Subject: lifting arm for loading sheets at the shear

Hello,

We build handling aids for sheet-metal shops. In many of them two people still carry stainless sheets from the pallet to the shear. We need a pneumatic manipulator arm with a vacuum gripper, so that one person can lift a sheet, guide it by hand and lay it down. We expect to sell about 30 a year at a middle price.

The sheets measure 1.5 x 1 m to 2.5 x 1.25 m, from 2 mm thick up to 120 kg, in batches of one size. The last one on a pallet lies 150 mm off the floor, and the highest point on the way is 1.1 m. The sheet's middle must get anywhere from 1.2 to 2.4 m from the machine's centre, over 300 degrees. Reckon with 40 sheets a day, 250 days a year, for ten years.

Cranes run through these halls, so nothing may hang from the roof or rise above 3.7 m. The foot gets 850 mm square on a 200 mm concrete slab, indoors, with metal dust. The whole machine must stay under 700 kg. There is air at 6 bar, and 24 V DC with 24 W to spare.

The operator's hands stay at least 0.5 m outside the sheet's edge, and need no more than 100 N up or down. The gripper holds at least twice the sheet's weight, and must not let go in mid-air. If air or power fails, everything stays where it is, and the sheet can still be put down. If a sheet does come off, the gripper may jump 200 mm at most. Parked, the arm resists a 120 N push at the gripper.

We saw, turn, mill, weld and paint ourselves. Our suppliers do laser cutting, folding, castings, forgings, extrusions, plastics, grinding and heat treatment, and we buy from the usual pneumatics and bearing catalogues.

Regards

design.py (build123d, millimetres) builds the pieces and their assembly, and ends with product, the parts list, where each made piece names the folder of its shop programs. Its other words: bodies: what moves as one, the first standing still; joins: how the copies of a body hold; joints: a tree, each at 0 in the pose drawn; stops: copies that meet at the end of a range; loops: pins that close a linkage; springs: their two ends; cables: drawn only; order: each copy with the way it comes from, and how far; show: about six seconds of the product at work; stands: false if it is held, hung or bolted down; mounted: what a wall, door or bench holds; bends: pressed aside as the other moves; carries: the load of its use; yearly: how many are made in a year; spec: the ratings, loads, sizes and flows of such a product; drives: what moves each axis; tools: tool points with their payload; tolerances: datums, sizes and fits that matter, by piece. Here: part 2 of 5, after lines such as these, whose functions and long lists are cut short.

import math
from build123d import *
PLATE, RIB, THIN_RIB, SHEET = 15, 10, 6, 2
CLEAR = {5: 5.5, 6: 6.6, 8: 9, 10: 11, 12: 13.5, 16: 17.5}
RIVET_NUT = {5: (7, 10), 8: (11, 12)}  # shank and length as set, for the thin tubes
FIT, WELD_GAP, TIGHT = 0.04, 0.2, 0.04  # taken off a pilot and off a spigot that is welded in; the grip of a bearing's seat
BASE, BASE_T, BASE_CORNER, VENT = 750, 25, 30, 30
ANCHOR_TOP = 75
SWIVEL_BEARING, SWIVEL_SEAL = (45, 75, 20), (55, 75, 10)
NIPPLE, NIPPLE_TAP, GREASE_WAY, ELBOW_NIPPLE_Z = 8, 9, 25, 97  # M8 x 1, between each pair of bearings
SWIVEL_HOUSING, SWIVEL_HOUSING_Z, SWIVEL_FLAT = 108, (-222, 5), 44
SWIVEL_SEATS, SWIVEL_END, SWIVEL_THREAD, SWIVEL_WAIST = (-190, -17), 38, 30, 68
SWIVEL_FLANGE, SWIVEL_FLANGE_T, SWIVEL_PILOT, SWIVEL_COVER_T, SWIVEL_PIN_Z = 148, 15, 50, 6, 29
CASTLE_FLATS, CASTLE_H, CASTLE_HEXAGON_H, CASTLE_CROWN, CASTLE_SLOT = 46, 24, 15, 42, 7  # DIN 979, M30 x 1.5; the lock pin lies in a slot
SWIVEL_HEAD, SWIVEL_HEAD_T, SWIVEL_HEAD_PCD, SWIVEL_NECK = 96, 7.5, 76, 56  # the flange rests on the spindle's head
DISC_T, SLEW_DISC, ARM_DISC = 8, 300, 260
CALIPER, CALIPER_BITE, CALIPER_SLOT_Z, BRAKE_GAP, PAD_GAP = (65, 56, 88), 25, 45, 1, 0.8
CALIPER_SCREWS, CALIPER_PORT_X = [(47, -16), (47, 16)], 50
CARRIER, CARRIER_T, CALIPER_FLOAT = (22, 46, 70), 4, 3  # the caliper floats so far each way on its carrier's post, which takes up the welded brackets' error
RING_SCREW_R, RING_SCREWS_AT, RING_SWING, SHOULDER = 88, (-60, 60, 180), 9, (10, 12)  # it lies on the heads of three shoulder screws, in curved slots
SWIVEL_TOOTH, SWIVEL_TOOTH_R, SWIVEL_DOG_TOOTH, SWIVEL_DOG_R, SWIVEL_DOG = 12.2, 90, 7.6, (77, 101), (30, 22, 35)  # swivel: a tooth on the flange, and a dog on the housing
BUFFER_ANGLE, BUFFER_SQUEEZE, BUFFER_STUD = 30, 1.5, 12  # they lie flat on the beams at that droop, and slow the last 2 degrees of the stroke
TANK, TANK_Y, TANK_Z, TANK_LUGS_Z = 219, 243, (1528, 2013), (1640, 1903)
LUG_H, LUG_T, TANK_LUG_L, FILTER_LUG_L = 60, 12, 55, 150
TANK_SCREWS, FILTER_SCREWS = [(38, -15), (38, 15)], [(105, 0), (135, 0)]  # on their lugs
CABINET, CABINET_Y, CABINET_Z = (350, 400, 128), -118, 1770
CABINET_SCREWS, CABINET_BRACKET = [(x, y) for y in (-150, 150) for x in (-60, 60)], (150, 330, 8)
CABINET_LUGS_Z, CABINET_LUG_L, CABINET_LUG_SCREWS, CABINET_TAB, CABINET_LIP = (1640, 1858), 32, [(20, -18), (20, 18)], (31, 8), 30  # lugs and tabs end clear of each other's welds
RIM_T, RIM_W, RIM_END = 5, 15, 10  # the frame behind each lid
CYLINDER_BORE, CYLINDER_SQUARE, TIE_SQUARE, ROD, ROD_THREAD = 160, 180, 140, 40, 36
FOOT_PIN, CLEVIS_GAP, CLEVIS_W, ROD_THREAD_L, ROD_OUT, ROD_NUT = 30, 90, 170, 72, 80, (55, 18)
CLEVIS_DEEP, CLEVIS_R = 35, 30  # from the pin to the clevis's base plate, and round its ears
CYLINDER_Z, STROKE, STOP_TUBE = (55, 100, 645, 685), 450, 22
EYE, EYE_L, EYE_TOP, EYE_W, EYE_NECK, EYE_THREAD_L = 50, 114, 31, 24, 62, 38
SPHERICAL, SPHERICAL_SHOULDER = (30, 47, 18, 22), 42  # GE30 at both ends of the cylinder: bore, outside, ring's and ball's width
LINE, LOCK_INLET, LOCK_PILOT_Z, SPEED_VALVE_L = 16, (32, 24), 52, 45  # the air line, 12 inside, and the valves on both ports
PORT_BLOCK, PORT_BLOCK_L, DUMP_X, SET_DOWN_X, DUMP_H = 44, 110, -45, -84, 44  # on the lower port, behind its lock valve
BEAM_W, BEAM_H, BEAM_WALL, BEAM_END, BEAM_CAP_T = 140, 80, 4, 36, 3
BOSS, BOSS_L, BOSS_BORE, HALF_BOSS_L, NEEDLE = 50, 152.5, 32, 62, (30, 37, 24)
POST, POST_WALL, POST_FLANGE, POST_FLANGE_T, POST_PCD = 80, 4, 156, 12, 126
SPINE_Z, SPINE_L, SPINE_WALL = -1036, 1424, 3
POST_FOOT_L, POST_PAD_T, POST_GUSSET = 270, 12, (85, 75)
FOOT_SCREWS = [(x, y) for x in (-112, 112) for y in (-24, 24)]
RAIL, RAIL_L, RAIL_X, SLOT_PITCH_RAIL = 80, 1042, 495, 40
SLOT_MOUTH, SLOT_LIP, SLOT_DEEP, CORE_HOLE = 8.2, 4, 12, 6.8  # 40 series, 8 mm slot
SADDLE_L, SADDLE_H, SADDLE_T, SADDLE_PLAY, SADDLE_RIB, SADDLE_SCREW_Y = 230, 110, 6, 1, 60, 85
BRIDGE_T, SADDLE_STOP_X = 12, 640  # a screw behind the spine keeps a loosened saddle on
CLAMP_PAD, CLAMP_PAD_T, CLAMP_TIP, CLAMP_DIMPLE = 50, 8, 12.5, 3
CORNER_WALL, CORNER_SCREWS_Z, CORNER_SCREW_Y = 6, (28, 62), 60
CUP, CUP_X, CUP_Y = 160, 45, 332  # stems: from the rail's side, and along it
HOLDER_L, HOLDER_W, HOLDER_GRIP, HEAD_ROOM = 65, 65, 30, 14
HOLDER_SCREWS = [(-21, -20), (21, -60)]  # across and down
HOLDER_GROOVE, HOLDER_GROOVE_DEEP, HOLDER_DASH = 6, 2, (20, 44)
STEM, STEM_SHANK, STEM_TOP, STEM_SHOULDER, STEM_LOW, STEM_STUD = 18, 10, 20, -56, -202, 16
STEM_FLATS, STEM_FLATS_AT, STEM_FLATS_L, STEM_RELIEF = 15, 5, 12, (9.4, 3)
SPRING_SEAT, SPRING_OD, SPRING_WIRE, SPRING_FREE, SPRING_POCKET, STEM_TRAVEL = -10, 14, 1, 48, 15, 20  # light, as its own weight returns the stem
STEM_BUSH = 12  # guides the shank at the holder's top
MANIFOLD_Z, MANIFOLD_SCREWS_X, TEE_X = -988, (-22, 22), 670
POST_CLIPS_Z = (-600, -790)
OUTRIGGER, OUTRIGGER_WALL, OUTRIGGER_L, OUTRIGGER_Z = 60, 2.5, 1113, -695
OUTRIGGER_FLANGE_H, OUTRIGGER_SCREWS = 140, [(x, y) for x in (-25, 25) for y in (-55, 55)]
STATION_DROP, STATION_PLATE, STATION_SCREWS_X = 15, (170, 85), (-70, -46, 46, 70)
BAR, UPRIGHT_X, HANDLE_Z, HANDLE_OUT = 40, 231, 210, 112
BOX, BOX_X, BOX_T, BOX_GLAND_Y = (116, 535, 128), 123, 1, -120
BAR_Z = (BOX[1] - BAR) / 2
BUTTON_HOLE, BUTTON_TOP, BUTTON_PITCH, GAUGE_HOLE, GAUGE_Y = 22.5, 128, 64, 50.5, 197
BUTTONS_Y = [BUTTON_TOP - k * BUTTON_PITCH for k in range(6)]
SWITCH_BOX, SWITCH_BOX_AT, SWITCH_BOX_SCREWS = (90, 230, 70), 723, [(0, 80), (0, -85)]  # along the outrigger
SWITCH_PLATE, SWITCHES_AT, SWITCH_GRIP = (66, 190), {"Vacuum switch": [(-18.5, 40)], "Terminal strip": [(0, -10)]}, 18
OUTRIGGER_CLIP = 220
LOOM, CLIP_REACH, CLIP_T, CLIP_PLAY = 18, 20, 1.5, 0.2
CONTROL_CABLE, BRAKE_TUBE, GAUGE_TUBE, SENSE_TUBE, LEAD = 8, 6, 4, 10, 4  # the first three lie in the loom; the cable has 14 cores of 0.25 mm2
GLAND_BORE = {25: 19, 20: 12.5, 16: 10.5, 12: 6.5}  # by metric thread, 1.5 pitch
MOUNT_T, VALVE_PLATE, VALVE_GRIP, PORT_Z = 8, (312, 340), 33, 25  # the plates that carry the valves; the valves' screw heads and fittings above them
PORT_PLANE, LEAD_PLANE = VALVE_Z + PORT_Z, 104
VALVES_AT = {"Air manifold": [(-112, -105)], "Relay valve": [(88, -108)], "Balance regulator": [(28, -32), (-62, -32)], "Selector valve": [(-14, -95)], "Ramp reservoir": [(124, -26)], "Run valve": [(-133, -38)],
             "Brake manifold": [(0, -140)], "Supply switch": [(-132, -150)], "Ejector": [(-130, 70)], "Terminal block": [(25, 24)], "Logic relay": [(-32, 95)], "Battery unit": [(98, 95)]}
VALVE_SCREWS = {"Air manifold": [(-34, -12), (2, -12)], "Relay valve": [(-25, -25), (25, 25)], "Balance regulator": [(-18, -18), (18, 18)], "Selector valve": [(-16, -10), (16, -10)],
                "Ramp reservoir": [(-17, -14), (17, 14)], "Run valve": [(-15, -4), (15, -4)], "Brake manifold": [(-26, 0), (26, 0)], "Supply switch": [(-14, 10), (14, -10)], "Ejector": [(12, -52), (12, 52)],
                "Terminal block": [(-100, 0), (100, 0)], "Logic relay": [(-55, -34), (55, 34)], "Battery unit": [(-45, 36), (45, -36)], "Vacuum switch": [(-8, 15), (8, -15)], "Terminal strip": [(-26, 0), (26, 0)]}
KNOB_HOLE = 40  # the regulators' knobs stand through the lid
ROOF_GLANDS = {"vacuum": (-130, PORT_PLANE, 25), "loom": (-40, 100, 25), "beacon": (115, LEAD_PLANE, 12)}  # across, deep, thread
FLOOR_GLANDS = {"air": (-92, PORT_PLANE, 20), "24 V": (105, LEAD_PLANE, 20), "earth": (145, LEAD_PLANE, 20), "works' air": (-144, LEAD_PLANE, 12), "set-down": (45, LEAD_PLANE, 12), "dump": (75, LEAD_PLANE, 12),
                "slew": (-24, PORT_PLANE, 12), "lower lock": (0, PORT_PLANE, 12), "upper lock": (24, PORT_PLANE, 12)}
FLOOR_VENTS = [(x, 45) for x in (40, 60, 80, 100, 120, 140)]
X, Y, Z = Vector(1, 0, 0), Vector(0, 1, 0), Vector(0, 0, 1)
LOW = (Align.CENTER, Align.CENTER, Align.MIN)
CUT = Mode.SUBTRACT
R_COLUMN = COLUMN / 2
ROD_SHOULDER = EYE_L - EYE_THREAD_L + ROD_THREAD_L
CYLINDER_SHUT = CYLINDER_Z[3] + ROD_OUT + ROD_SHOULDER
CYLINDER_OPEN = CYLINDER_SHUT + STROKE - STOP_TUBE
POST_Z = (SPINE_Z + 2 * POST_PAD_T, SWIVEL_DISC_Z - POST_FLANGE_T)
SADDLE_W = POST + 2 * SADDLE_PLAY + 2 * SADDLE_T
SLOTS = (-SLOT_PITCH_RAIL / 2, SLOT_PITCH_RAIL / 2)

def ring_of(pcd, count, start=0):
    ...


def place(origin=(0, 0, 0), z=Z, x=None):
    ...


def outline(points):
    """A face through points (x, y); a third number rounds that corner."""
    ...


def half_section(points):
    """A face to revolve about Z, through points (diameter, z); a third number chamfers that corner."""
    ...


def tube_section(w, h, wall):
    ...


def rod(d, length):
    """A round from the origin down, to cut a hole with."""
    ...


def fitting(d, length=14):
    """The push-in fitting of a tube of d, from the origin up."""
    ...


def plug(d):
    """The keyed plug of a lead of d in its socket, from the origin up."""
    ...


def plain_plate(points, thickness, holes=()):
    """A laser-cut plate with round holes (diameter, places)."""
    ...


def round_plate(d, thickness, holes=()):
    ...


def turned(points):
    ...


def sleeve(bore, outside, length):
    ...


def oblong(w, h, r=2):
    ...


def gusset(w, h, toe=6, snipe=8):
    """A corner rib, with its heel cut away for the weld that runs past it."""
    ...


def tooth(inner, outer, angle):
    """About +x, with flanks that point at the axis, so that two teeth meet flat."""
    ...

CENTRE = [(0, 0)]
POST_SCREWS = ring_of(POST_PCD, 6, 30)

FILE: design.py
def make_swivel_dog():
    """About the swivel's axis; its block lies against the housing, and its tooth points along +z."""
    width, block, height = SWIVEL_DOG
    with BuildPart() as dog:
        with Locations((SWIVEL_HOUSING / 2, 0)):
            Box(SWIVEL_DOG_R[1] - SWIVEL_HOUSING / 2, width, block, align=(Align.MIN, Align.CENTER, Align.MIN))
        extrude(outline(tooth(*SWIVEL_DOG_R, SWIVEL_DOG_TOOTH)), height)
    return dog.part


def make_swivel_cover():
    """Bears on the upper cone and roofs the bearing."""
    bore, t = SWIVEL_THREAD + 0.5, SWIVEL_COVER_T
    return turned([(bore, 0), (SWIVEL_BEARING[0] + 12, 0), (SWIVEL_BEARING[0] + 12, 3), (SWIVEL_BEARING[1] + 5, 3), (SWIVEL_BEARING[1] + 5, t, 1), (bore, t)])


def make_swivel_disc():
    return round_plate(ARM_DISC, DISC_T, [(SWIVEL_HEAD, CENTRE), (CLEAR[10], POST_SCREWS)])


# ================================================================ post and cup frame
def make_post_flange():
    return round_plate(POST_FLANGE, POST_FLANGE_T, [(SWIVEL_PILOT, CENTRE), (CLEAR[10], POST_SCREWS)])


POST_NUTS = [place((x, -POST / 2, MANIFOLD_Z - POST_Z[0]), -Y) for x in MANIFOLD_SCREWS_X] + [place((-POST / 2, 0, z - POST_Z[0]), -X) for z in POST_CLIPS_Z]


def make_post():
    with BuildPart() as tube:
        extrude(tube_section(POST, POST, POST_WALL), POST_Z[1] - POST_Z[0])
        with Locations(*POST_NUTS):
            add(rod(RIVET_NUT[5][0], POST_WALL + 1), mode=CUT)
    return tube.part


def make_post_foot():
    return plain_plate(oblong(POST_FOOT_L, POST + 10, 5), POST_PAD_T, [(CLEAR[10], FOOT_SCREWS)])


def make_post_gusset():
    return plain_plate(gusset(*POST_GUSSET), RIB)


def make_spine_pad():
    return plain_plate(oblong(POST_FOOT_L + 20, POST, 5), POST_PAD_T, [(10, FOOT_SCREWS)])


SPINE_NUTS = [place((x, side * POST / 2, z - SADDLE_T - POST / 2), side * Y) for side in (1, -1) for x in SLOTS for z in CORNER_SCREWS_Z]
SPINE_NUTS += [place((side * TEE_X, 0, POST / 2)) for side in (1, -1)] + [place((side * SADDLE_STOP_X, POST / 2, 0), Y) for side in (1, -1)]


def make_spine():
    with BuildPart() as tube:
        with BuildSketch(Plane.YZ):
            add(tube_section(POST, POST, SPINE_WALL))
        extrude(amount=SPINE_L / 2, both=True)
        with Locations(*SPINE_NUTS):
            add(rod(RIVET_NUT[8][0], SPINE_WALL + 1), mode=CUT)
    return tube.part


def make_spine_cap():
    return plain_plate(oblong(POST, POST, 1.5 * SPINE_WALL), BEAM_CAP_T)


SADDLE_SCREWS = [(x, side * SADDLE_SCREW_Y) for x in SLOTS for side in (1, -1)]


def make_saddle_foot():
    return plain_plate(oblong(RAIL, SADDLE_L, 5), SADDLE_T, [(CLEAR[8], SADDLE_SCREWS)])


def make_saddle_side():
    return plain_plate([(-RAIL / 2, 0), (RAIL / 2, 0), (RAIL / 2, SADDLE_H), (-RAIL / 2, SADDLE_H)], SADDLE_T)


def make_saddle_bridge():
    return plain_plate(oblong(RAIL, SADDLE_W), BRIDGE_T, [(12, CENTRE)])


def make_saddle_rib():
    return plain_plate(gusset(SADDLE_RIB, SADDLE_H - 5), SADDLE_T)


def make_clamp_pad():
    t = CLAMP_PAD_T
    return turned([(0, 0), (CLAMP_PAD, 0, 0.5), (CLAMP_PAD, t, 1), (CLAMP_TIP, t), (CLAMP_TIP, t - CLAMP_DIMPLE), (0, t - CLAMP_DIMPLE)])


def slotted_section(size):
    """Outline, voids and core holes of a square 40-series profile."""
    h, mouth = size / 2, SLOT_MOUTH / 2
    centres = [0] if size == BAR else list(SLOTS)
    flank = [(mouth, 0, 0.5), (mouth, SLOT_LIP, 0.5), (9, SLOT_LIP, 0.5), (9, 7, 0.5), (4.5, SLOT_DEEP, 0.5)]
    side = [(c + way * x, depth - h, r) for c in centres for way, points in ((-1, flank), (1, flank[::-1])) for x, depth, r in points] + [(h, -h, 3)]
    four = lambda points: [[(x * c - y * s, x * s + y * c, r) for x, y, r in points] for c, s in ((1, 0), (0, 1), (-1, 0), (0, -1))]
    voids = four([(h - 8, h - 8, 1), (h - 2.5, h - 8, 1), (h - 2.5, h - 2.5, 1), (h - 8, h - 2.5, 1)])
    if size > BAR:
        voids.append(sum(four([(14, 14, 1), (14, 26, 1), (8.5, 32, 1), (8.5, 37.5, 1), (-8.5, 37.5, 1), (-8.5, 32, 1), (-14, 26, 1)]), []))
    return sum(four(side), []), voids, [(x, y) for x in centres for y in centres]


def slotted_bar(size, length):
    """Along z about its middle."""
    edge, voids, cores = slotted_section(size)
    with BuildPart() as bar:
        with BuildSketch():
            add(outline(edge))
            for void in voids:
                add(outline(void), mode=CUT)
            with Locations(*cores):
                Circle(CORE_HOLE / 2, mode=CUT)
        extrude(amount=length / 2, both=True)
    return bar.part


def make_rail():
    return slotted_bar(RAIL, RAIL_L)


def make_cup_holder():
    """Its top at z = 0, its back on the rail at x = 0; the stem's spring lies inside."""
    with BuildPart() as holder:
        Box(HOLDER_L, HOLDER_W, RAIL, align=(Align.MIN, Align.CENTER, Align.MAX))
        for side in (1, -1):
            with BuildSketch(Plane.XZ.offset(side * HOLDER_W / 2)):
                with Locations((HOLDER_L / 2, -RAIL / 2)):
                    Rectangle(HOLDER_L, HOLDER_GROOVE)
                with Locations(*[(sum(HOLDER_DASH) / 2, -RAIL / 2 + z) for z in SLOTS]):
                    SlotCenterToCenter(HOLDER_DASH[1] - HOLDER_DASH[0], HOLDER_GROOVE)
            extrude(amount=HOLDER_GROOVE_DEEP, both=True, mode=CUT)
        with Locations(place((CUP_X, 0, -RAIL), -Z)):
            add(rod(STEM, RAIL + STEM_SHOULDER + STEM_TRAVEL), mode=CUT)
            add(rod(SPRING_POCKET, RAIL + SPRING_SEAT), mode=CUT)
            add(rod(STEM_BUSH, RAIL), mode=CUT)
        with Locations(*[place((HOLDER_L, y, z), X) for y, z in HOLDER_SCREWS]):
            add(rod(HEAD_ROOM, HOLDER_L - HOLDER_GRIP), mode=CUT)
            add(rod(CLEAR[8], HOLDER_L), mode=CUT)
    return holder.part


def make_cup_stem():
    """As it hangs from the holder's top, at z = 0."""
    d, end, (neck, relief) = STEM - 0.08, STEM_LOW - STEM_STUD, STEM_RELIEF
    with BuildPart() as stem:
        revolve(half_section([(0, end), (12, end, 1), (12, STEM_LOW - relief), (neck, STEM_LOW - relief), (neck, STEM_LOW), (d, STEM_LOW, 0.5), (d, STEM_SHOULDER, 0.3),
                              (STEM_SHANK, STEM_SHOULDER), (STEM_SHANK, STEM_TOP, 1), (0, STEM_TOP)]), Axis.Z)
        with Locations(*[(0, side * STEM_FLATS, STEM_LOW + STEM_FLATS_AT) for side in (1, -1)]):
            Box(2 * STEM, STEM_FLATS, STEM_FLATS_L, align=LOW, mode=CUT)  # for a spanner
    return stem.part


def make_stem_spring():
    return sleeve(SPRING_OD - 2 * SPRING_WIRE, SPRING_OD, SPRING_SEAT - STEM_SHOULDER)


# ================================================================ control station
def make_outrigger_pad():
    """Welded across the post's corners, as its wall alone is too thin to screw into."""
    return plain_plate(oblong(POST - 6, OUTRIGGER_FLANGE_H, 5), POST_PAD_T, [(8, OUTRIGGER_SCREWS)])


def make_outrigger_flange():
    return plain_plate(oblong(POST, OUTRIGGER_FLANGE_H, 5), RIB, [(CLEAR[8], OUTRIGGER_SCREWS)])


OUTRIGGER_NUTS = [place((x, OUTRIGGER / 2, z), Y) for x, z in [(-CLIP_REACH, OUTRIGGER_CLIP)] + [(x, SWITCH_BOX_AT - y) for x, y in SWITCH_BOX_SCREWS]]


def make_outrigger():
    """Along z from the post; its +y side is up."""
    with BuildPart() as tube:
        extrude(tube_section(OUTRIGGER, OUTRIGGER, OUTRIGGER_WALL), OUTRIGGER_L)
        with Locations(*OUTRIGGER_NUTS):
            add(rod(RIVET_NUT[5][0], OUTRIGGER_WALL + 1), mode=CUT)
    return tube.part


def make_station_plate():
    return plain_plate(oblong(*STATION_PLATE, 5), RIB, [(CLEAR[8], [(x, -STATION_DROP) for x in STATION_SCREWS_X])])


def make_cross_bar():
    length = 2 * UPRIGHT_X - BAR
    with BuildPart() as bar:
        add(slotted_bar(BAR, length))
        with Locations(place((0, 0, length / 2)), place((0, 0, -length / 2), -Z)):
            add(rod(8, 16), mode=CUT)
    return bar.part


def make_upright():
    """The cross bars' screws go in from +x, the handle's from +y; their heads lie on the slot's floor."""
    with BuildPart() as bar:
        add(slotted_bar(BAR, BOX[1]))
        with Locations(*[place((BAR / 2, 0, z), X) for z in (-BAR_Z, 0, BAR_Z)], *[place((0, BAR / 2, z), Y) for z in (-HANDLE_Z, HANDLE_Z)]):
            add(rod(HEAD_ROOM, SLOT_DEEP), mode=CUT)
            add(rod(SLOT_MOUTH, BAR), mode=CUT)
    return bar.part


# ================================================================ sheet-metal boxes: x across, y up, z from the back to the lid
def wrap(size, t, back_holes):
    """Back and both sides, folded from one blank."""
    w, h, d = size
    with BuildPart() as shell:
        with BuildSketch(Plane.XZ):
            add(outline([(-w / 2, d), (-w / 2, 0, 2 * t), (w / 2, 0, 2 * t), (w / 2, d), (w / 2 - t, d), (w / 2 - t, t, t), (t - w / 2, t, t), (t - w / 2, d)]))
        extrude(amount=h / 2, both=True)
        for hole, places in back_holes:
            with Locations(*places):
                Hole(hole / 2)
    return shell.part


def end_wall(size, t, holes=()):
    """Roof or floor, welded flush into the wrap: x across, y from the back."""
    w, _, d = size
    return plain_plate([(t - w / 2, t, t), (w / 2 - t, t, t), (w / 2 - t, d), (t - w / 2, d)], t, holes)


def lid_screws(size, t):
    x, y = size[0] / 2 - t - RIM_W / 2, size[1] / 2 - t - RIM_W / 2
    return [(i * x, j * y) for i in (-1, 1) for j in (-1, 0, 1)]


def rim(size, t):
    w, h = size[0] - 2 * t, size[1] - 2 * t
    with BuildPart() as frame:
        with BuildSketch():
            Rectangle(w, h)
            RectangleRounded(w - 2 * RIM_W, h - 2 * RIM_END, 4, mode=CUT)
            with Locations(*lid_screws(size, t)):
                Circle(5 / 2, mode=CUT)
        extrude(amount=RIM_T)
    return frame.part


def make_box_wrap():
    return wrap(BOX, BOX_T, [(CLEAR[8], [(0, y) for y in (-BAR_Z, 0, BAR_Z)]), (25.5, [(0, BOX_GLAND_Y)])])


def make_box_end():
    return end_wall(BOX, BOX_T)


def make_box_rim():
    return rim(BOX, BOX_T)


def make_button_panel():
    """22.5 mm holes for standard 22 mm buttons (IEC 60947-5-1)."""
    return plain_plate(oblong(*BOX[:2]), SHEET, [(CLEAR[5], lid_screws(BOX, BOX_T)), (BUTTON_HOLE, [(0, y) for y in BUTTONS_Y]), (GAUGE_HOLE, [(0, GAUGE_Y)])])


VALVE_HOLES, SWITCH_HOLES = ([(x + dx, y + dy) for name, spots in units.items() for x, y in spots for dx, dy in VALVE_SCREWS[name]] for units in (VALVES_AT, SWITCHES_AT))
OUTLET_Y = VALVES_AT["Relay valve"][0][1]


def make_cabinet_wrap():
    with BuildPart() as shell:
        add(wrap(CABINET, SHEET, [(CLEAR[8], CABINET_SCREWS)]))
        with Locations(place((CABINET[0] / 2, OUTLET_Y, PORT_PLANE), X)):
            add(rod(25.5, SHEET), mode=CUT)  # the line to the cylinder
    return shell.part


def make_valve_plate():
    """Each unit screws on from the front and is piped after, so it comes out with only the lid off."""
    return plain_plate(oblong(*VALVE_PLATE, 6), MOUNT_T, [(CLEAR[8], CABINET_SCREWS), (5, VALVE_HOLES)])


def make_switch_plate():
    return plain_plate(oblong(*SWITCH_PLATE, 4), MOUNT_T, [(CLEAR[5], SWITCH_BOX_SCREWS), (5, SWITCH_HOLES)])


def make_cabinet_roof():
    return end_wall(CABINET, SHEET, [(thread + 0.5, [(x, z)]) for x, z, thread in ROOF_GLANDS.values()])


def make_cabinet_floor():
    return end_wall(CABINET, SHEET, [(thread + 0.5, [(x, z)]) for x, z, thread in FLOOR_GLANDS.values()] + [(10, FLOOR_VENTS)])


def make_cabinet_rim():
    return rim(CABINET, SHEET)


CABINET_LIP_SIZE = (CABINET[0] + 2 * SHEET, CABINET_LIP, CABINET[2] + SHEET)


def make_cabinet_lip():
    """A band round the roof's edge."""
    return wrap(CABINET_LIP_SIZE, SHEET, [])


def make_cabinet_lid():
    return plain_plate(oblong(*CABINET[:2]), SHEET, [(CLEAR[5], lid_screws(CABINET, SHEET)), (KNOB_HOLE, VALVES_AT["Balance regulator"])])


# ================================================================ standard parts
def hexagon(across, length, z=0):
    return Solid.extrude(Face(Wire.make_polygon([(*p, z) for p in ring_of(across / math.cos(math.pi / 6), 6)])), (0, 0, length))


def screw(profile, d, length, key, top, deep):
    with BuildPart() as piece:
        revolve(half_section([(0, -length), (d, -length, 0.6), *profile, (0, top)]), Axis.Z)
        add(hexagon(key, deep, top - deep), mode=CUT)
    return piece.part


def make_cap_screw(d, length):
    head, key = {5: (8.5, 4), 8: (13, 6), 10: (16, 8), 12: (18, 10), 16: (24, 14)}[d]
    return screw([(d, 0), (head, 0), (head, d, d / 10)], d, length, key, d, 0.55 * d)


def make_button_screw(d, length):
    head, high, key = {5: (9.5, 2.75, 3), 8: (14, 4.4, 5)}[d]
    return screw([(d, 0), (head, 0), (head, 0.15 * high), (0.9 * head, 0.4 * high), (0.68 * head, 0.78 * high), (0.42 * head, high)], d, length, key, high, 0.6 * high)


def make_sunk_screw(d):
    key, deep = {6: (4, 2.6), 10: (6, 4.4)}[d]
    return screw([(d, -0.62 * d), (2.24 * d, 0)], d, 20, key, 0, deep)


def make_shoulder_screw():
    """ISO 7379, from under its head."""
    d, length = SHOULDER
    return screw([(8, -length), (d, -length), (d, 0), (16, 0), (16, 7, 1)], 8, length + 13, 5, 7, 4.2)


def make_nut(d, across, high, collar=0):
    with BuildPart() as nut:
        add(hexagon(across, high))
        revolve(half_section([(d, 0), (across, 0), (1.2 * across, 0.06 * across), (1.2 * across, high - 0.06 * across), (across, high), (d, high)]), Axis.Z, mode=Mode.INTERSECT)
        if collar:
            revolve(half_section([(d, high), (0.94 * across, high), (0.8 * across, high + collar), (d, high + collar)]), Axis.Z)
    return nut.part


def make_dowel(d, length):
    return turned([(0, 0), (d, 0, d / 10), (d, length, d / 10), (0, length)])


def make_anchor():
    """The part above the floor."""
    return turned([(0, -ANCHOR_TOP), (16, -ANCHOR_TOP, 0.6), (16, 0), (0, 0)])


def raceway(size):
    """The cup's width, and its raceway's small and large diameters."""
    d, outside, width = size
    large = outside - 0.12 * (outside - d)
    return 0.76 * width, large - 0.4 * width, large


def make_bearing_cup(size):
    """Its back, which seats on the housing's shoulder, lies on z = 0."""
    width, small, large = raceway(size)
    return turned([(small, 0), (size[1], 0, 1), (size[1], width, 0.3), (large, width)])


def make_bearing_cone(size):
    """The inner ring with its rollers and cage."""
    (d, outside, total), (width, small, large) = size, raceway(size)
    rib, start = (d + outside) / 2, small + (large - small) / width
    return turned([(d, 1), (start - 0.1, 1), (large - 0.1, width), (rib, width + 1), (rib, total), (d, total, 1)])


def make_lip_seal(size):
    d, outside, width = size
    return turned([(d + 4, 0), (outside, 0, 0.5), (outside, width), (outside - 4, width), (outside - 4, 2), (d + 7, 2), (d + 5, width - 2), (d, width - 2), (d, width - 4), (d + 2, 3)])


def make_jack_screw():
    with BuildPart() as piece:
        revolve(half_section([(0, -BASE_T), (16, -BASE_T, 0.6), (16, 0), (0, 0)]), Axis.Z)
        add(hexagon(8, 9.75, -9.75), mode=CUT)
    return piece.part


def make_grease_nipple():
    with BuildPart() as nipple:
        revolve(half_section([(0, -5.5), (NIPPLE, -5.5, 0.6), (NIPPLE, 0), (6.5, 0), (6.5, 4), (4.5, 6), (6.5, 8), (4.5, 10.5), (0, 10.5)]), Axis.Z)
        add(hexagon(9, 3))
    return nipple.part


def make_castle_nut():
    with BuildPart() as nut:
        add(make_nut(SWIVEL_THREAD, CASTLE_FLATS, CASTLE_HEXAGON_H))
        revolve(half_section([(SWIVEL_THREAD, CASTLE_HEXAGON_H), (CASTLE_CROWN, CASTLE_HEXAGON_H), (CASTLE_CROWN, CASTLE_H), (SWIVEL_THREAD, CASTLE_H)]), Axis.Z)
        with Locations(*[Pos(0, 0, CASTLE_HEXAGON_H) * Rot(0, 0, angle) for angle in (30, 90, 150)]):
            Box(CASTLE_FLATS, CASTLE_SLOT, CASTLE_H, align=LOW, mode=CUT)
    return nut.part


def make_needle_bearing():
    d, outside, width = NEEDLE
    return turned([(d + FIT, 0, 0.5), (outside, 0, 0.8), (outside, width, 0.8), (d + FIT, width, 0.5)])


def make_spherical_bearing():
    d, outside, ring, ball = SPHERICAL
    return turned([(d + FIT, -ball / 2, 0.5), (d + 4, -ball / 2), (d + 6.5, -ring / 2), (outside, -ring / 2, 0.6), (outside, ring / 2, 0.6), (d + 6.5, ring / 2), (d + 4, ball / 2), (d + FIT, ball / 2, 0.5)])


def make_cable_tie(d, span):
    """Drawn half a millimetre into one hose of d along z, or two that lie span apart."""
    with BuildPart() as tie:
        with BuildSketch():
            RectangleRounded(span + d + 1.6, d + 1.6, d / 2 + 0.7)
            with Locations((0, d / 2)):
                Rectangle(6, 6, align=(Align.CENTER, Align.MIN))
                Rectangle(1.2, 24, align=(Align.CENTER, Align.MIN))
            RectangleRounded(span + d - 1, d - 1, d / 2 - 0.6, mode=CUT)
        extrude(amount=2.4, both=True)
    return tie.part


def make_t_nut():
    """As it lies under the lips of a slot that runs along y in the face z = 0."""
    with BuildPart() as nut:
        with BuildSketch(Plane.XZ):
            add(outline([(-3.9, -1), (-3.9, -SLOT_LIP), (-7.5, -SLOT_LIP), (-7.5, -7.5), (-5, -10.5), (5, -10.5), (7.5, -7.5), (7.5, -SLOT_LIP), (3.9, -SLOT_LIP), (3.9, -1)]))
        extrude(amount=10, both=True)
        Hole(8 / 2)
    return nut.part


def make_rivet_nut(d):
    shank, length = RIVET_NUT[d]
    return turned([(d, 0), (shank, 0), (shank, -length, 0.3), (d, -length)])


def make_gland(thread):
    bore = GLAND_BORE[thread]
    with BuildPart() as gland:
        revolve(half_section([(0, -10), (thread, -10), (thread, 7), (thread + 4, 7), (thread + 4, 22, 2), (0, 22)]), Axis.Z)
        add(hexagon(thread + 5, 4))
        Hole(bore / 2)
    return gland.part


def make_hose_clip():
    """A P-clip about its screw; the hose runs along y, CLIP_REACH toward +x."""
    r = LOOM / 2 + CLIP_PLAY
    with BuildPart() as clip:
        with BuildSketch(Plane.XZ):
            with Locations((CLIP_REACH, r + CLIP_T)):
                Circle(r + CLIP_T)
            with Locations((-7, 0)):
                Rectangle(CLIP_REACH + 7, 2 * CLIP_T, align=Align.MIN)
            with Locations((CLIP_REACH, r + CLIP_T)):
                Circle(r, mode=CUT)
        extrude(amount=7.5, both=True)
        Hole(CLEAR[5] / 2)
    return clip.part


# ================================================================ bought units: lift cylinder, along z from its foot pin
TIE_RODS = [(x * TIE_SQUARE / 2, y * TIE_SQUARE / 2) for x in (-1, 1) for y in (-1, 1)]

def cylinder_cover(low, high, inward):
    """A square cover with its cushion bore and its G3/4 port, which looks to -y."""
    inner, middle = (high, low)[inward < 0], (low + high) / 2
    with BuildPart() as cover:
        with BuildSketch(Plane.XY.offset(low)):
            RectangleRounded(CYLINDER_SQUARE, CYLINDER_SQUARE, 8)
            with Locations(*TIE_RODS):
                Circle(8, mode=CUT)
        extrude(amount=high - low)
        with Locations(place((0, 0, inner), inward * Z)):
            add(rod(56, 28), mode=CUT)
        with Locations(place((0, -CYLINDER_SQUARE / 2, middle), -Y)):
            add(rod(26.4, 16), mode=CUT)
            add(rod(14, CYLINDER_SQUARE / 2), mode=CUT)
    return cover.part


def make_cylinder_cap():
    """With the clevis, whose base plate is screwed to the tie rods' nuts."""
    with BuildPart() as cap:
        add(cylinder_cover(*CYLINDER_Z[:2], 1))
        with BuildSketch(Plane.XY.offset(CLEVIS_DEEP)):
            RectangleRounded(CYLINDER_SQUARE, CYLINDER_SQUARE, 12)
        extrude(amount=CYLINDER_Z[0] - CLEVIS_DEEP)
        with Locations(*[(x, y, CLEVIS_DEEP) for x, y in TIE_RODS]):
            add(rod(24, 10))
            add(hexagon(14, 8, -10), mode=CUT)
        for side in (1, -1):
            with BuildSketch(Plane.XZ.offset(side * CLEVIS_GAP / 2)):
                Circle(CLEVIS_R)
                add(outline([(-CLEVIS_R, 0), (CLEVIS_R, 0), (CLEVIS_R + 6, CLEVIS_DEEP), (-CLEVIS_R - 6, CLEVIS_DEEP)]))
                Circle(FOOT_PIN / 2, mode=CUT)
            extrude(amount=side * (CLEVIS_W - CLEVIS_GAP) / 2)
    return cap.part


def make_cylinder_head():
    with BuildPart() as head:
        add(cylinder_cover(*CYLINDER_Z[2:], -1))
        with Locations((0, 0, CYLINDER_Z[3])):
            Cylinder(28, 28, align=LOW)
        Hole(ROD / 2 + FIT)
    return head.part


def make_cylinder_barrel():
    (low, high), outside = CYLINDER_Z[1:3], CYLINDER_BORE + 10
    return turned([(CYLINDER_BORE, low), (outside, low), (outside, high), (CYLINDER_BORE, high)])


def make_tie_rod():
    return turned([(0, CYLINDER_Z[0] + 1), (16, CYLINDER_Z[0] + 1, 1), (16, CYLINDER_Z[3] - 1, 1), (0, CYLINDER_Z[3] - 1)])


def make_piston_rod():
    """With piston, stop tube and cushion spigots, below the rod pin at z = 0; the covers end its stroke."""
    low, high, d, tip = CYLINDER_Z[1] - CYLINDER_SHUT, CYLINDER_Z[2] - CYLINDER_OPEN, CYLINDER_BORE - 0.1, EYE_THREAD_L - EYE_L
    top = high - STOP_TUBE
    return turned([(0, low - 25), (55, low - 25, 3), (55, low), (d, low, 1), (d, top, 1), (70, top), (70, high), (55, high), (55, high + 25, 3), (ROD, high + 25),
                   (ROD, -ROD_SHOULDER), (ROD_THREAD, -ROD_SHOULDER), (ROD_THREAD, tip, 1.5), (0, tip)])


BLOCK_MIDDLE = PORT_BLOCK / 2
BLOCK_PORTS = {"lock": (place((-PORT_BLOCK_L, 0, BLOCK_MIDDLE), -X, -Y), 26.4, 16), "dump": (place((DUMP_X, BLOCK_MIDDLE, BLOCK_MIDDLE), Y, X), 21, 14),  # mouth, thread and its depth
               "bleed": (place((DUMP_X, -BLOCK_MIDDLE, BLOCK_MIDDLE), -Y, Z), 13.2, 12), "set-down": (place((SET_DOWN_X, -BLOCK_MIDDLE, BLOCK_MIDDLE), -Y, X), 13.2, 12)}
DUMP_PLUG, SET_DOWN_PLUG = place((-44, 0, DUMP_H - 5)), place((-12, 0, 38), -X, Y)


def make_port_block():
    """On the cover's face at z = 0, about its banjo bolt; y is up."""
    with BuildPart() as block:
        with Locations((BLOCK_MIDDLE, 0)):
            Box(PORT_BLOCK_L + BLOCK_MIDDLE, PORT_BLOCK, PORT_BLOCK, align=(Align.MAX, Align.CENTER, Align.MIN))
        Hole(26.5 / 2)
        for name, (spot, d, deep) in BLOCK_PORTS.items():
            with Locations(spot):
                add(rod(d, deep), mode=CUT)
                add(rod(14, PORT_BLOCK_L) if name == "lock" else rod(d - 8, BLOCK_MIDDLE), mode=CUT)
    return block.part


def make_banjo_bolt():
    with BuildPart() as bolt:
        revolve(half_section([(14, -13), (26.4, -13), (26.4, PORT_BLOCK), (0, PORT_BLOCK), (0, BLOCK_MIDDLE + 9), (14, BLOCK_MIDDLE + 9)]), Axis.Z)
        add(hexagon(32, 10, PORT_BLOCK))
        with Locations(place((-BLOCK_MIDDLE, 0, BLOCK_MIDDLE), -X)):
            add(rod(14, PORT_BLOCK), mode=CUT)
    return bolt.part


def make_dump_valve():
    """Screwed into a port along -z, and drawn shut; its coil lies toward -x."""
    with BuildPart() as valve:
        Box(40, 36, DUMP_H, align=LOW)
        add(rod(21, 12))
        with Locations((-20, 0, 5)):
            Box(42, 30, DUMP_H - 10, align=(Align.MAX, Align.CENTER, Align.MIN))
        with Locations(DUMP_PLUG):
            add(plug(LEAD))
        with Locations((0, 0, DUMP_H)):
            add(rod(21, 14), mode=CUT)
    return valve.part


def make_relief_valve():
    with BuildPart() as valve:
        revolve(half_section([(0, -12), (21, -12), (21, 0), (24, 0), (24, 48, 2), (14, 48), (14, 56, 1), (0, 56)]), Axis.Z)
        add(hexagon(27, 10))
        with Locations(place((12, 0, 20), X)):
            add(rod(12, 24), mode=CUT)  # its exhaust
    return valve.part


def make_set_down_switch():
    with BuildPart() as switch:
        revolve(half_section([(0, -10), (13.2, -10), (13.2, 0), (26, 0), (26, 50, 2), (0, 50)]), Axis.Z)
        add(hexagon(27, 12))
        with Locations(SET_DOWN_PLUG):
            add(plug(LEAD))
    return switch.part


def make_lock_valve():
    """Screwed into a port along -z; inlet and pilot leave toward -x."""
    reach, z = LOCK_INLET
    with BuildPart() as valve:
        revolve(half_section([(0, -13), (26.4, -13), (26.4, 0), (34, 0), (34, 62, 2), (0, 62)]), Axis.Z)
        add(hexagon(30, 8, 62))
        with Locations(place((-14, 0, LOCK_PILOT_Z), -X)):
            add(fitting(BRAKE_TUBE, reach - 14))
        with Locations(place((-reach, 0, z), -X)):
            add(rod(28, reach))
            add(rod(21, 14), mode=CUT)
            add(rod(14, reach), mode=CUT)  # the air's way, with the valve open
        with Locations((0, 0, z + 7)):
            add(rod(14, z + 20), mode=CUT)
    return valve.part


def make_speed_valve():
    with BuildPart() as valve:
        add(rod(21, 12))
        add(hexagon(30, SPEED_VALVE_L))
        with Locations((0, 0, SPEED_VALVE_L)):
            add(rod(21, 14), mode=CUT)
        Hole(14 / 2)
    return valve.part


def make_line_fitting():
    with BuildPart() as union:
        add(rod(21, 12))
        add(hexagon(24, 8))
        with Locations((0, 0, 8)):
            add(fitting(LINE))
        Hole(12 / 2)
    return union.part


def make_silencer():
    with BuildPart() as silencer:
        revolve(half_section([(0, -12), (21, -12), (21, 8), (16, 34, 2), (0, 34)]), Axis.Z)
        add(hexagon(24, 7))
    return silencer.part


# ================================================================ bought units: brakes, tank, beacon, valves
# A spring drives the pad through a 6:1 wedge with 4 kN, and 4 bar on a 50 mm piston inside lifts it. With a friction of 0.4 on both faces,
# that holds 445 N m on the slew disc and 380 on the others: 150 N at full reach, and 270 N at the forearm's end.
BRAKE_PISTON_X, BRAKE_PAD, BRAKE_PISTON_TOP, CALIPER_PORT_Z = 14, (44, 22), 66, 76


def brake_pad(top, height, play=0):
    length, width = (size + play for size in BRAKE_PAD)
    return Solid.extrude(outline(oblong(width, length, 8)).moved(Pos(0, 0, top)), (0, 0, -height))


def make_brake_carrier():
    """Screwed down on z = 0."""
    with BuildPart() as carrier:
        with Locations((CALIPER_SCREWS[0][0], 0)):
            Box(CARRIER[0] + 10, CALIPER[1], CARRIER_T, align=LOW)
            Box(*CARRIER, align=LOW)
        with Locations(*[place((x, y, 0), -Z) for x, y in CALIPER_SCREWS]):
            add(rod(8, 24), mode=CUT)
    return carrier.part


def make_caliper():
    """It rides on its carrier and reaches round the disc from +x."""
    (length, width, high), low = CALIPER, CARRIER_T + CALIPER_FLOAT
    with BuildPart() as body:
        with Locations((0, 0, low)):
            Box(length, width, high - low, align=(Align.MIN, Align.CENTER, Align.MIN))
        chamfer(body.edges().filter_by(Axis.Z), 2)
        with Locations((0, 0, CALIPER_SLOT_Z)):
            Box(2 * CALIPER_BITE + 8, width, DISC_T + 8, mode=CUT)
        with Locations((CALIPER_SCREWS[0][0], 0, CALIPER_FLOAT)):
            Box(CARRIER[0] + 0.1, CARRIER[1] + 0.1, CARRIER[2], align=LOW, mode=CUT)
        with Locations((BRAKE_PISTON_X, 0)):
            add(brake_pad(BRAKE_PISTON_TOP, BRAKE_PISTON_TOP - CALIPER_SLOT_Z, 0.1), mode=CUT)
            add(brake_pad(CALIPER_SLOT_Z - DISC_T / 2 - PAD_GAP, 5))  # the fixed pad
        with Locations(place((CALIPER_PORT_X, width / 2, CALIPER_PORT_Z), Y)):
            add(fitting(BRAKE_TUBE))
    return body.part


def make_brake_piston():
    """The moving pad on its slide."""
    with BuildPart() as pad:
        add(brake_pad(BRAKE_PISTON_TOP, BRAKE_PISTON_TOP - CALIPER_SLOT_Z - DISC_T / 2 - BRAKE_GAP))
    return pad.part


TANK_H, TANK_BOSS, TANK_PLUG_Z, NAMEPLATE_AT, NAMEPLATE_Z = TANK_Z[1] - TANK_Z[0], 18, 112, 30, 250
TANK_TABS = [(R_COLUMN - TANK_Y + x, z - TANK_Z[0] + dz) for z in TANK_LUGS_Z for x, dz in TANK_SCREWS]


def make_tank():
    """Upright from its lowest point, with dished ends, two tabs toward -y, three bosses and a bridge for its plate."""
    r, dish, wall = TANK / 2, 55, 3
    with BuildPart() as tank:
        for inset, mode in ((0, Mode.ADD), (wall, CUT)):
            with BuildSketch(Plane.XZ):
                with Locations((0, dish), (0, TANK_H - dish)):
                    Ellipse(r - inset, dish - inset)
                with Locations((0, TANK_H / 2)):
                    Rectangle(2 * (r - inset), TANK_H - 2 * dish)
                split(bisect_by=Plane.YZ)
            revolve(axis=Axis.Z, mode=mode)
        for z in (dish + 22, TANK_H - dish - 22):  # girth welds
            revolve(half_section([(TANK - 2, z - 5), (TANK + 2.5, z - 2), (TANK + 2.5, z + 2), (TANK - 2, z + 5)]), Axis.Z)
        for spot, bore in ((place((0, 0, TANK_H + TANK_BOSS)), 21), (place((0, 0, -TANK_BOSS), -Z), 13.2), (place((r + 14, 0, TANK_PLUG_Z), X), 13.2)):
            with Locations(spot):
                add(rod(bore + 12, TANK_BOSS + 4))
                add(rod(bore, TANK_BOSS + 8), mode=CUT)
        with BuildSketch(Plane.YZ.offset(-LUG_T / 2)):
            with Locations(*[(1.5 - r, z - TANK_Z[0]) for z in TANK_LUGS_Z]):
                Rectangle(44, LUG_H, align=(Align.MAX, Align.CENTER))
            with Locations(*TANK_TABS):
                Circle(CLEAR[8] / 2, mode=CUT)
        extrude(amount=-8)
        with BuildSketch(Plane.XY.offset(NAMEPLATE_Z - 50).rotated((0, 0, NAMEPLATE_AT))):
            add(outline([(r - 7, -34), (r + 10, -34), (r + 10, 34), (r - 7, 34), (r - 6, 31), (r + 7, 31), (r + 7, -31), (r - 6, -31)]))
        extrude(amount=100)
    return tank.part


def make_nameplate():
    return plain_plate(oblong(56, 90), 1)


RISER_H, RISER_IN, RISER_OUT = 185, 60, 150


def make_tank_riser():
    """Non-return inlet, outlet and relief valve in one stem; the gauge goes on top."""
    with BuildPart() as riser:
        revolve(half_section([(0, -14), (21, -14), (21, 0), (26, 0), (26, 10), (35, 10, 2), (35, 105, 3), (24, 105), (24, RISER_H, 1), (13.2, RISER_H), (13.2, RISER_H - 12), (0, RISER_H - 12)]), Axis.Z)
        for z, way in ((RISER_IN, Vector(-1, -0.5, 0)), (RISER_OUT, -Y)):
            with Locations(place(way.normalized() * 7 + z * Z, way)):
                add(fitting(12, 25))
            with Locations(place(way.normalized() * 32 + z * Z, way)):
                add(rod(8, 32), mode=CUT)
        with Locations(place((-6, -3, 92), Vector(-1, -0.5, 0))):
            add(fitting(10, 38))
        with Locations((0, 0, RISER_H)):
            add(rod(9, RISER_H + 14), mode=CUT)
    return riser.part


def make_tank_gauge():
    """On its stem; the dial looks to +x."""
    with BuildPart() as gauge:
        revolve(half_section([(0, -10), (13.2, -10), (13.2, 0), (17, 0), (17, 14), (0, 14)]), Axis.Z)
        with Locations(place((14, 0, 42), X)):
            add(rod(64, 28))
            add(rod(57, 5), mode=CUT)
    return gauge.part


def make_dial(d):
    """With its scale's ticks and its pointer."""
    with BuildPart() as dial:
        Cylinder(d / 2, 1.5, align=LOW)
        with Locations((0, 0, 1.5)):
            with PolarLocations(0.41 * d, 11, -45, 270, endpoint=True):
                Box(0.1 * d, 0.8, 0.8, mode=CUT)
            Cylinder(2.5, 1.5, align=LOW)
            with Locations(Rot(0, 0, 120) * Pos(0.14 * d, 0)):
                Box(0.42 * d, 1.5, 1, align=LOW)
    return dial.part


def make_drain_cock():
    with BuildPart() as cock:
        revolve(half_section([(0, -11), (13.2, -11), (13.2, 0), (18, 0), (18, 28, 2), (10, 28), (10, 40), (0, 40)]), Axis.Z)
        with Locations((16, 0, 15)):
            Box(22, 4, 12)
    return cock.part


def make_tank_plug():
    with BuildPart() as plug:
        add(rod(13.2, 10))
        add(hexagon(17, 7))
    return plug.part


FILTER_TAP = (-30, -16, 18)


def make_filter_regulator():
    """Its back lies on the lug at z = 0; the bowl hangs toward -y, the air flows toward -x."""
    with BuildPart() as unit:
        Box(60, 56, 64, align=LOW)
        chamfer(unit.edges().filter_by(Axis.Y), 6)
        with Locations(place((0, -28, 36), Y)):
            add(Solid.revolve(half_section([(0, 0), (52, 0), (52, -95), (42, -122, 6), (12, -122), (12, -136), (0, -136)]), 360, Axis.Z))
        with Locations(place((0, 28, 36), Y)):
            add(Solid.revolve(half_section([(0, 0), (48, 0), (44, 25), (40, 25), (38, 62, 3), (0, 62)]), 360, Axis.Z))
        with Locations(place((30, 0, 40), X), place((-30, 0, 40), -X)):
            add(fitting(12))
        with Locations(place(FILTER_TAP, -X)):
            add(fitting(GAUGE_TUBE))
        with Locations((0, 0, 64)):
            Box(36, 12, 14, align=LOW)  # the shut-off valve's knob
        with Locations(place((-15, 0, 0), -Z), place((15, 0, 0), -Z)):
            add(rod(8, 16), mode=CUT)
    return unit.part


def make_buffer(d, length, stud):
    return turned([(0, -BUFFER_STUD), (stud, -BUFFER_STUD, 1), (stud, 0), (d, 0), (d, length, 1), (0, length)])


def make_beacon_base():
    with BuildPart() as base:
        revolve(half_section([(0, -20), (12, -20, 1), (12, 0), (48, 0), (52, 16), (44, 16), (44, 24, 1), (0, 24)]), Axis.Z)
        with Locations(*[Rot(0, 0, angle) * place((0, -26, 8), -Y) for angle in (-60, -40, -20, 0)]):
            add(rod(5, 10), mode=CUT)  # the buzzer's sound holes
    return base.part


def make_beacon_lens():
    with BuildPart() as lens:
        revolve(half_section([(0, 50), (44, 50), (44, 16), (64, 16), (64, 76), (0, 76)]), Axis.Z)
        fillet(lens.edges().sort_by(Axis.Z)[-1], 26)
    return lens.part


# Size, air ports and sockets of the units in the cabinet and the switch box. Both are (x, y, z, way, tube or lead), and tube 0 is a silencer.
# Ports are numbered to ISO 11727: 1 supply, 2 outlet, 3 exhaust or second supply, 12 pilot. Every tube between two units is pushed in from the front, beside a body
# into a swivel elbow; a port looks sideways only where its tube is fed through a gland.
TOP_PORT, TERMINAL_PITCH, TERMINAL_ROW, SENSE_Z = 38, 10, 9, 13
UNITS = {
    "Air manifold": ((84, 44, TOP_PORT), {"in": (20, -22, PORT_Z, -Y, 12), "lift": (26, -10, TOP_PORT, Z, 12),
                                          **{name: (x, 12, TOP_PORT, Z, 6) for name, x in (("vacuum", -30), ("brakes", -12), ("loaded", 6), ("empty", 24))}}, {}),
    "Relay valve": ((64, 64, 60), {"1": (-46, -10, TOP_PORT, Z, 12), "2": (32, 0, PORT_Z, X, LINE), "3": (10, -32, PORT_Z, -Y, 0), "12": (6, 44, TOP_PORT, Z, 6), "gauge": (-26, 44, TOP_PORT, Z, GAUGE_TUBE)}, {}),
    "Balance regulator": ((50, 50, 55), {"1": (-36, 0, TOP_PORT, Z, 6), "2": (36, 0, TOP_PORT, Z, 6)}, {}),
    "Selector valve": ((88, 36, TOP_PORT), {"1": (-16, 9, TOP_PORT, Z, 6), "3": (16, 9, TOP_PORT, Z, 6), "2": (0, -7, TOP_PORT, Z, 6)},
                       {"loaded": (-34, 0, TOP_PORT, Z, LEAD), "empty": (34, 0, TOP_PORT, Z, LEAD)}),
    "Ramp reservoir": ((50, 44, 56), {"1": (-36, 0, TOP_PORT, Z, 6), "2": (14, -34, TOP_PORT, Z, 6)}, {}),
    "Run valve": ((44, 64, TOP_PORT), {"1": (-12, -22, TOP_PORT, Z, 6), "2": (12, -22, TOP_PORT, Z, BRAKE_TUBE), "3": (0, -4, TOP_PORT, Z, 0)}, {"coil": (0, 20, TOP_PORT, Z, LEAD)}),
    "Brake manifold": ((68, 28, TOP_PORT), {"in": (-10, 0, TOP_PORT, Z, BRAKE_TUBE), "loom": (10, 0, TOP_PORT, Z, BRAKE_TUBE),
                                            **{name: (FLOOR_GLANDS[name][0], -14, PORT_Z, -Y, BRAKE_TUBE) for name in ("slew", "lower lock", "upper lock")}}, {}),
    "Supply switch": ((44, 36, TOP_PORT), {"1": (-12, -8, TOP_PORT, Z, GAUGE_TUBE)}, {"contact": (8, 8, TOP_PORT, Z, LEAD)}),
    "Ejector": ((40, 120, 44), {"1": (-8, -48, 44, Z, 6), "3": (0, -4, 44, Z, 0), "vacuum": (0, 60, PORT_Z, Y, LOOM)}, {"coils and switch": (0, -26, 44, Z, 5)}),
    "Terminal block": ((250, 36, 44), {}, {}),
    "Logic relay": ((125, 90, 44), {}, {"inputs": (-33, 34, 44, Z, CONTROL_CABLE), "outputs": (37, -34, 44, Z, CONTROL_CABLE)}),
    "Battery unit": ((108, 90, 70), {}, {"in": (-43, -20, 70, Z, 5), "out": (-13, -20, 70, Z, 5)}),
    "Vacuum switch": ((28, 44, 24), {"1": (0, 22, SENSE_Z, Y, SENSE_TUBE), "gauge": (-7, -14, 24, Z, GAUGE_TUBE)}, {"contact": (5, 1, 24, Z, LEAD)}),
    "Terminal strip": ((64, 24, 30), {}, {}),
}


def make_unit(name):
    """With its back at z = 0."""
    (w, h, d), ports, sockets = UNITS[name]
    with BuildPart() as unit:
        Box(w, h, d, align=LOW)
        chamfer(unit.edges().filter_by(Axis.Z), 2)
        with Locations((0, 0, d)):
            if name == "Balance regulator":  # spring bonnet and setting knob
                add(Solid.revolve(half_section([(0, 0), (40, 0), (28, 25), (12, 25), (12, 62), (KNOB_HOLE - 2, 62), (KNOB_HOLE - 2, 85, 2), (0, 85)]), 360, Axis.Z))
            if name == "Relay valve":  # diaphragm case
                add(Solid.revolve(half_section([(0, 0), (60, 0), (60, 10), (40, 22), (0, 22)]), 360, Axis.Z))
            if name == "Ramp reservoir":  # the needle's knob
                Cylinder(6, 14, align=LOW)
            if name == "Ejector":  # filter bowl
                with Locations((0, 28)):
                    Cylinder(17, 40, align=LOW)
            if name == "Logic relay":  # display and keys
                Box(w - 4, 44, 16, align=LOW)
            if name == "Terminal block":
                with GridLocations(TERMINAL_PITCH, 2 * TERMINAL_ROW, 25, 2):
                    add(rod(3, 1), mode=CUT)
            if name == "Terminal strip":
                with GridLocations(5, 12, 8, 2):
                    add(rod(3, 1), mode=CUT)
        for x, y, z, way, tube in ports.values():
            with Locations(place((x, y, z), way)):
                add(fitting(tube) if tube else Solid.make_cone(6, 4, 12))
            if way == Z and (abs(x) > w / 2 or abs(y) > h / 2):  # the elbow's body
                out = math.copysign(1, x) * X if abs(x) > w / 2 else math.copysign(1, y) * Y
                with Locations((x, y, z)):
                    add(rod(tube + 5, z - PORT_Z + tube))
                with Locations(place((x, y, PORT_Z), out)):
                    add(rod(tube + 3, 16))
        for x, y, z, way, lead in sockets.values():
            with Locations(place((x, y, z), way)):
                add(plug(lead))
        with Locations(*[(x, y, d) for x, y in VALVE_SCREWS[name]]):
            CounterBoreHole(CLEAR[5] / 2, 9.5 / 2, d - (VALVE_GRIP if name in VALVES_AT else SWITCH_GRIP), d)
    return unit.part


# ================================================================ bought units: cup frame and controls
FLEX_H, CUP_T, CUP_LIP, CUP_PORT_R = 52, 20, 12, 45


def make_flex_joint():
    """From the stem's shoulder down; it lets the cup tilt."""
    return turned([(12, 0), (24, 0, 1), (24, -12), (34, -12, 2), (34, -40, 2), (22, -40), (22, -FLEX_H), (16, -FLEX_H), (16, -FLEX_H - 12, 1), (0, -FLEX_H - 12), (0, -STEM_STUD - 2), (12, -STEM_STUD - 2)])


def make_cup_plate():
    with BuildPart() as plate:
        revolve(half_section([(16, 0), (40, 0), (CUP, -6), (CUP, -CUP_T), (0, -CUP_T), (0, -14), (16, -14)]), Axis.Z)
        fillet(plate.edges().filter_by(GeomType.CIRCLE).group_by(SortBy.RADIUS)[-1].sort_by(Axis.Z)[-1], 8)
        with Locations((CUP_PORT_R, 0, 0)):
            add(rod(18, 5))
            add(rod(13.2, CUP_T), mode=CUT)
    return plate.part


def make_cup_lip():
    return turned([(CUP - 36, -CUP_T), (CUP - 6, -CUP_T), (CUP - 10, -CUP_T - 5), (CUP, -CUP_T - CUP_LIP), (CUP - 5, -CUP_T - CUP_LIP), (CUP - 26, -CUP_T - 5), (CUP - 36, -CUP_T - 5)])


def make_cup_elbow():
    with BuildPart() as elbow:
        revolve(half_section([(0, -9), (13.2, -9), (13.2, 0), (16, 0), (16, 22, 3), (0, 22)]), Axis.Z)
        with Locations(place((2, 0, 12), X)):
            add(fitting(8, 20))
        with Locations((0, 0, 16), place((22, 0, 12), X)):
            add(rod(6, 25), mode=CUT)
    return elbow.part


def make_rail_cap():
    with BuildPart() as cap:
        with BuildSketch():
            RectangleRounded(RAIL, RAIL, 3)
        extrude(amount=4)
        with GridLocations(SLOT_PITCH_RAIL, SLOT_PITCH_RAIL, 2, 2):
            add(Solid.revolve(half_section([(0, 0), (CORE_HOLE + 0.2, 0), (CORE_HOLE + 0.2, -10, 0.8), (0, -10)]), 360, Axis.Z))
    return cap.part


def make_corner_bracket():
    """Its foot lies on the rail at z = 0 and points along +y; its back is on the spine."""
    t = CORNER_WALL
    with BuildPart() as bracket:
        with BuildSketch(Plane.YZ):
            add(outline([(0, 0), (RAIL, 0), (RAIL, t + 2), (t + 2, RAIL), (0, RAIL)]))
        extrude(amount=RAIL / 2, both=True)
        with Locations((0, t, t)):
            Box(RAIL - 8, RAIL, RAIL, align=(Align.CENTER, Align.MIN, Align.MIN), mode=CUT)
        with Locations(*[(x, CORNER_SCREW_Y, t) for x in SLOTS], *[place((x, t, z), Y) for x in SLOTS for z in CORNER_SCREWS_Z]):
            add(rod(CLEAR[8], t), mode=CUT)
    return bracket.part


KNOB_STUD = 40


def make_star_knob():
    """Its stud's tip at z = 0."""
    with BuildPart() as knob:
        revolve(half_section([(0, 0), (12, 0, 0.6), (12, KNOB_STUD), (24, KNOB_STUD), (24, KNOB_STUD + 6), (46, KNOB_STUD + 8), (46, KNOB_STUD + 22, 3), (0, KNOB_STUD + 22)]), Axis.Z)
        with Locations((0, 0, KNOB_STUD + 25)):
            with PolarLocations(26, 6):
                add(rod(14, 22), mode=CUT)
    return knob.part


def make_vacuum_manifold():
    """Screwed to the post by its back at z = 0: the hose and two cups on top, a branch at each end, the sensing tube in front."""
    with BuildPart() as block:
        Box(72, 24, 32, align=LOW)
        for x, y, z, way, tube in ((-22, 12, 17, Y, LOOM), (4, 12, 20, Y, 8), (22, 12, 20, Y, 8), (36, 0, 20, X, 12), (-36, 0, 20, -X, 12), (0, 0, 32, Z, SENSE_TUBE)):
            with Locations(place((x, y, z), way)):
                add(fitting(tube, 10))
        with Locations(*[(x, 0, 32) for x in MANIFOLD_SCREWS_X]):
            add(rod(CLEAR[5], 32), mode=CUT)
    return block.part


def make_branch_tee():
    """On its stud: in from -x, out to both sides."""
    with BuildPart() as tee:
        revolve(half_section([(0, -10), (8, -10), (8, 0), (22, 0), (22, 24, 2), (0, 24)]), Axis.Z)
        for way, tube in ((-X, 12), (Y, 8), (-Y, 8)):
            with Locations(place(way * 5 + 12 * Z, way)):
                add(fitting(tube, 17))
    return tee.part


HANDLE_D, HANDLE_SOCKET = 30, 38


def make_handle_end():
    """Its foot on z = 0; the tube leaves toward -y."""
    with BuildPart() as end:
        with BuildSketch(Plane.YZ):
            add(outline([(-14, 0), (16, 0), (16, HANDLE_OUT - 15, 10), (0, HANDLE_OUT + 19, 6), (-HANDLE_SOCKET, HANDLE_OUT + 19), (-HANDLE_SOCKET, HANDLE_OUT - 19), (-14, HANDLE_OUT - 19, 8)]))
        extrude(amount=18, both=True)
        with Locations(place((0, -HANDLE_SOCKET, HANDLE_OUT), -Y)):
            add(rod(HANDLE_D, 25), mode=CUT)
        with Locations(place(z=-Z)):
            add(rod(8, 16), mode=CUT)
    return end.part


def make_handle_tube():
    return sleeve(HANDLE_D - 4, HANDLE_D, 2 * (HANDLE_Z - HANDLE_SOCKET + 25))


BUTTON_HEAD, EMERGENCY_HEAD, CONTACTS_L, EMERGENCY = (35, 14, 29), (40, 10, 25), 40, (1, 4)  # across, the bezel's height and the head's; the emergency stop's box and place


def make_button_head(d, bezel, top):
    """All parts of a button stand on the panel's face at z = 0."""
    with BuildPart() as head:
        revolve(half_section([(0, bezel), (16, bezel), (16, bezel + 5), (d, bezel + 5), (d, top), (0, top)]), Axis.Z)
        fillet(head.edges().sort_by(Axis.Z)[-1], 6)
    return head.part


def make_button_bezel(high):
    return turned([(0, -14), (22, -14), (22, 0), (30, 0), (30, high, 2), (0, high)])


def make_contact_block():
    """Its ring holds the button in the panel; the wires are screwed on at its back."""
    with BuildPart() as block:
        add(rod(32, 12))
        with Locations((0, 0, -12)):
            Box(30, 40, CONTACTS_L - 12, align=(Align.CENTER, Align.CENTER, Align.MAX))
        add(rod(22, 14), mode=CUT)
        with Locations(place((0, 0, -CONTACTS_L), -Z, X)):
            with GridLocations(14, 26, 2, 2):
                add(rod(7, 4), mode=CUT)
    return block.part


def make_guard():
    return turned([(0, -14), (22, -14), (22, 0), (60, 0), (56, 32, 1), (50, 32), (50, 5), (0, 5)])


def make_release_button():
    return turned([(0, 5), (30, 5), (30, 24, 2), (0, 24)])


def make_guard_cover():
    """The clear flap, on its hinge at the guard's rim."""
    with BuildPart() as cover:
        revolve(half_section([(0, 0), (56, 0), (56, 4, 1), (50, 4), (50, 2), (0, 2)]), Axis.Z)
        with Locations((29, 0, 0)):
            Box(8, 12, 3, align=LOW)
    return cover.part


def make_panel_gauge():
    with BuildPart() as gauge:
        revolve(half_section([(0, -28), (50, -28), (50, 0), (58, 0), (56, 8, 1), (48, 8), (48, 3), (0, 3)]), Axis.Z)
        with Locations(place((0, 0, -28), -Z)):
            add(fitting(GAUGE_TUBE))
    return gauge.part


SWITCH_BOX_WALL, SWITCH_BOX_GLAND_Y, SWITCH_BOX_GLAND_Z, SWITCH_BOX_LID_T = 3, -48, 32, 10
SWITCH_BOX_POSTS = [(i * (SWITCH_BOX[0] / 2 - 8), j * (SWITCH_BOX[1] / 2 - 8)) for i in (-1, 1) for j in (-1, 1)]
SWITCH_BOX_LOOM_X, SENSE_X, MOUNT_Z = 12, SWITCHES_AT["Vacuum switch"][0][0], SWITCH_BOX_WALL + MOUNT_T
SWITCH_BOX_GLANDS = [(place((SWITCH_BOX_LOOM_X, SWITCH_BOX[1] / 2, SWITCH_BOX_GLAND_Z), Y), 25), (place((SENSE_X, SWITCH_BOX[1] / 2, MOUNT_Z + SENSE_Z), Y), 16),
                     *[(place((side * SWITCH_BOX[0] / 2, SWITCH_BOX_GLAND_Y, SWITCH_BOX_GLAND_Z), side * X), 25) for side in (1, -1)]]


def make_switch_box():
    w, length, high = SWITCH_BOX
    t = SWITCH_BOX_WALL
    with BuildPart() as box:
        with BuildSketch():
            RectangleRounded(w, length, 4)
        extrude(amount=high)
        with BuildSketch(Plane.XY.offset(t)):
            Rectangle(w - 2 * t, length - 2 * t)
            with Locations(*SWITCH_BOX_POSTS):
                Rectangle(12, 12, mode=CUT)
        extrude(amount=high, mode=CUT)
        with Locations(*[(x, y, high) for x, y in SWITCH_BOX_POSTS]):
            add(rod(5, 10), mode=CUT)
        with Locations(*[(x, y, t) for x, y in SWITCH_BOX_SCREWS]):
            add(rod(CLEAR[5], t), mode=CUT)
        for spot, d in SWITCH_BOX_GLANDS:
            with Locations(spot):
                add(rod(d + 0.5, t), mode=CUT)
    return box.part
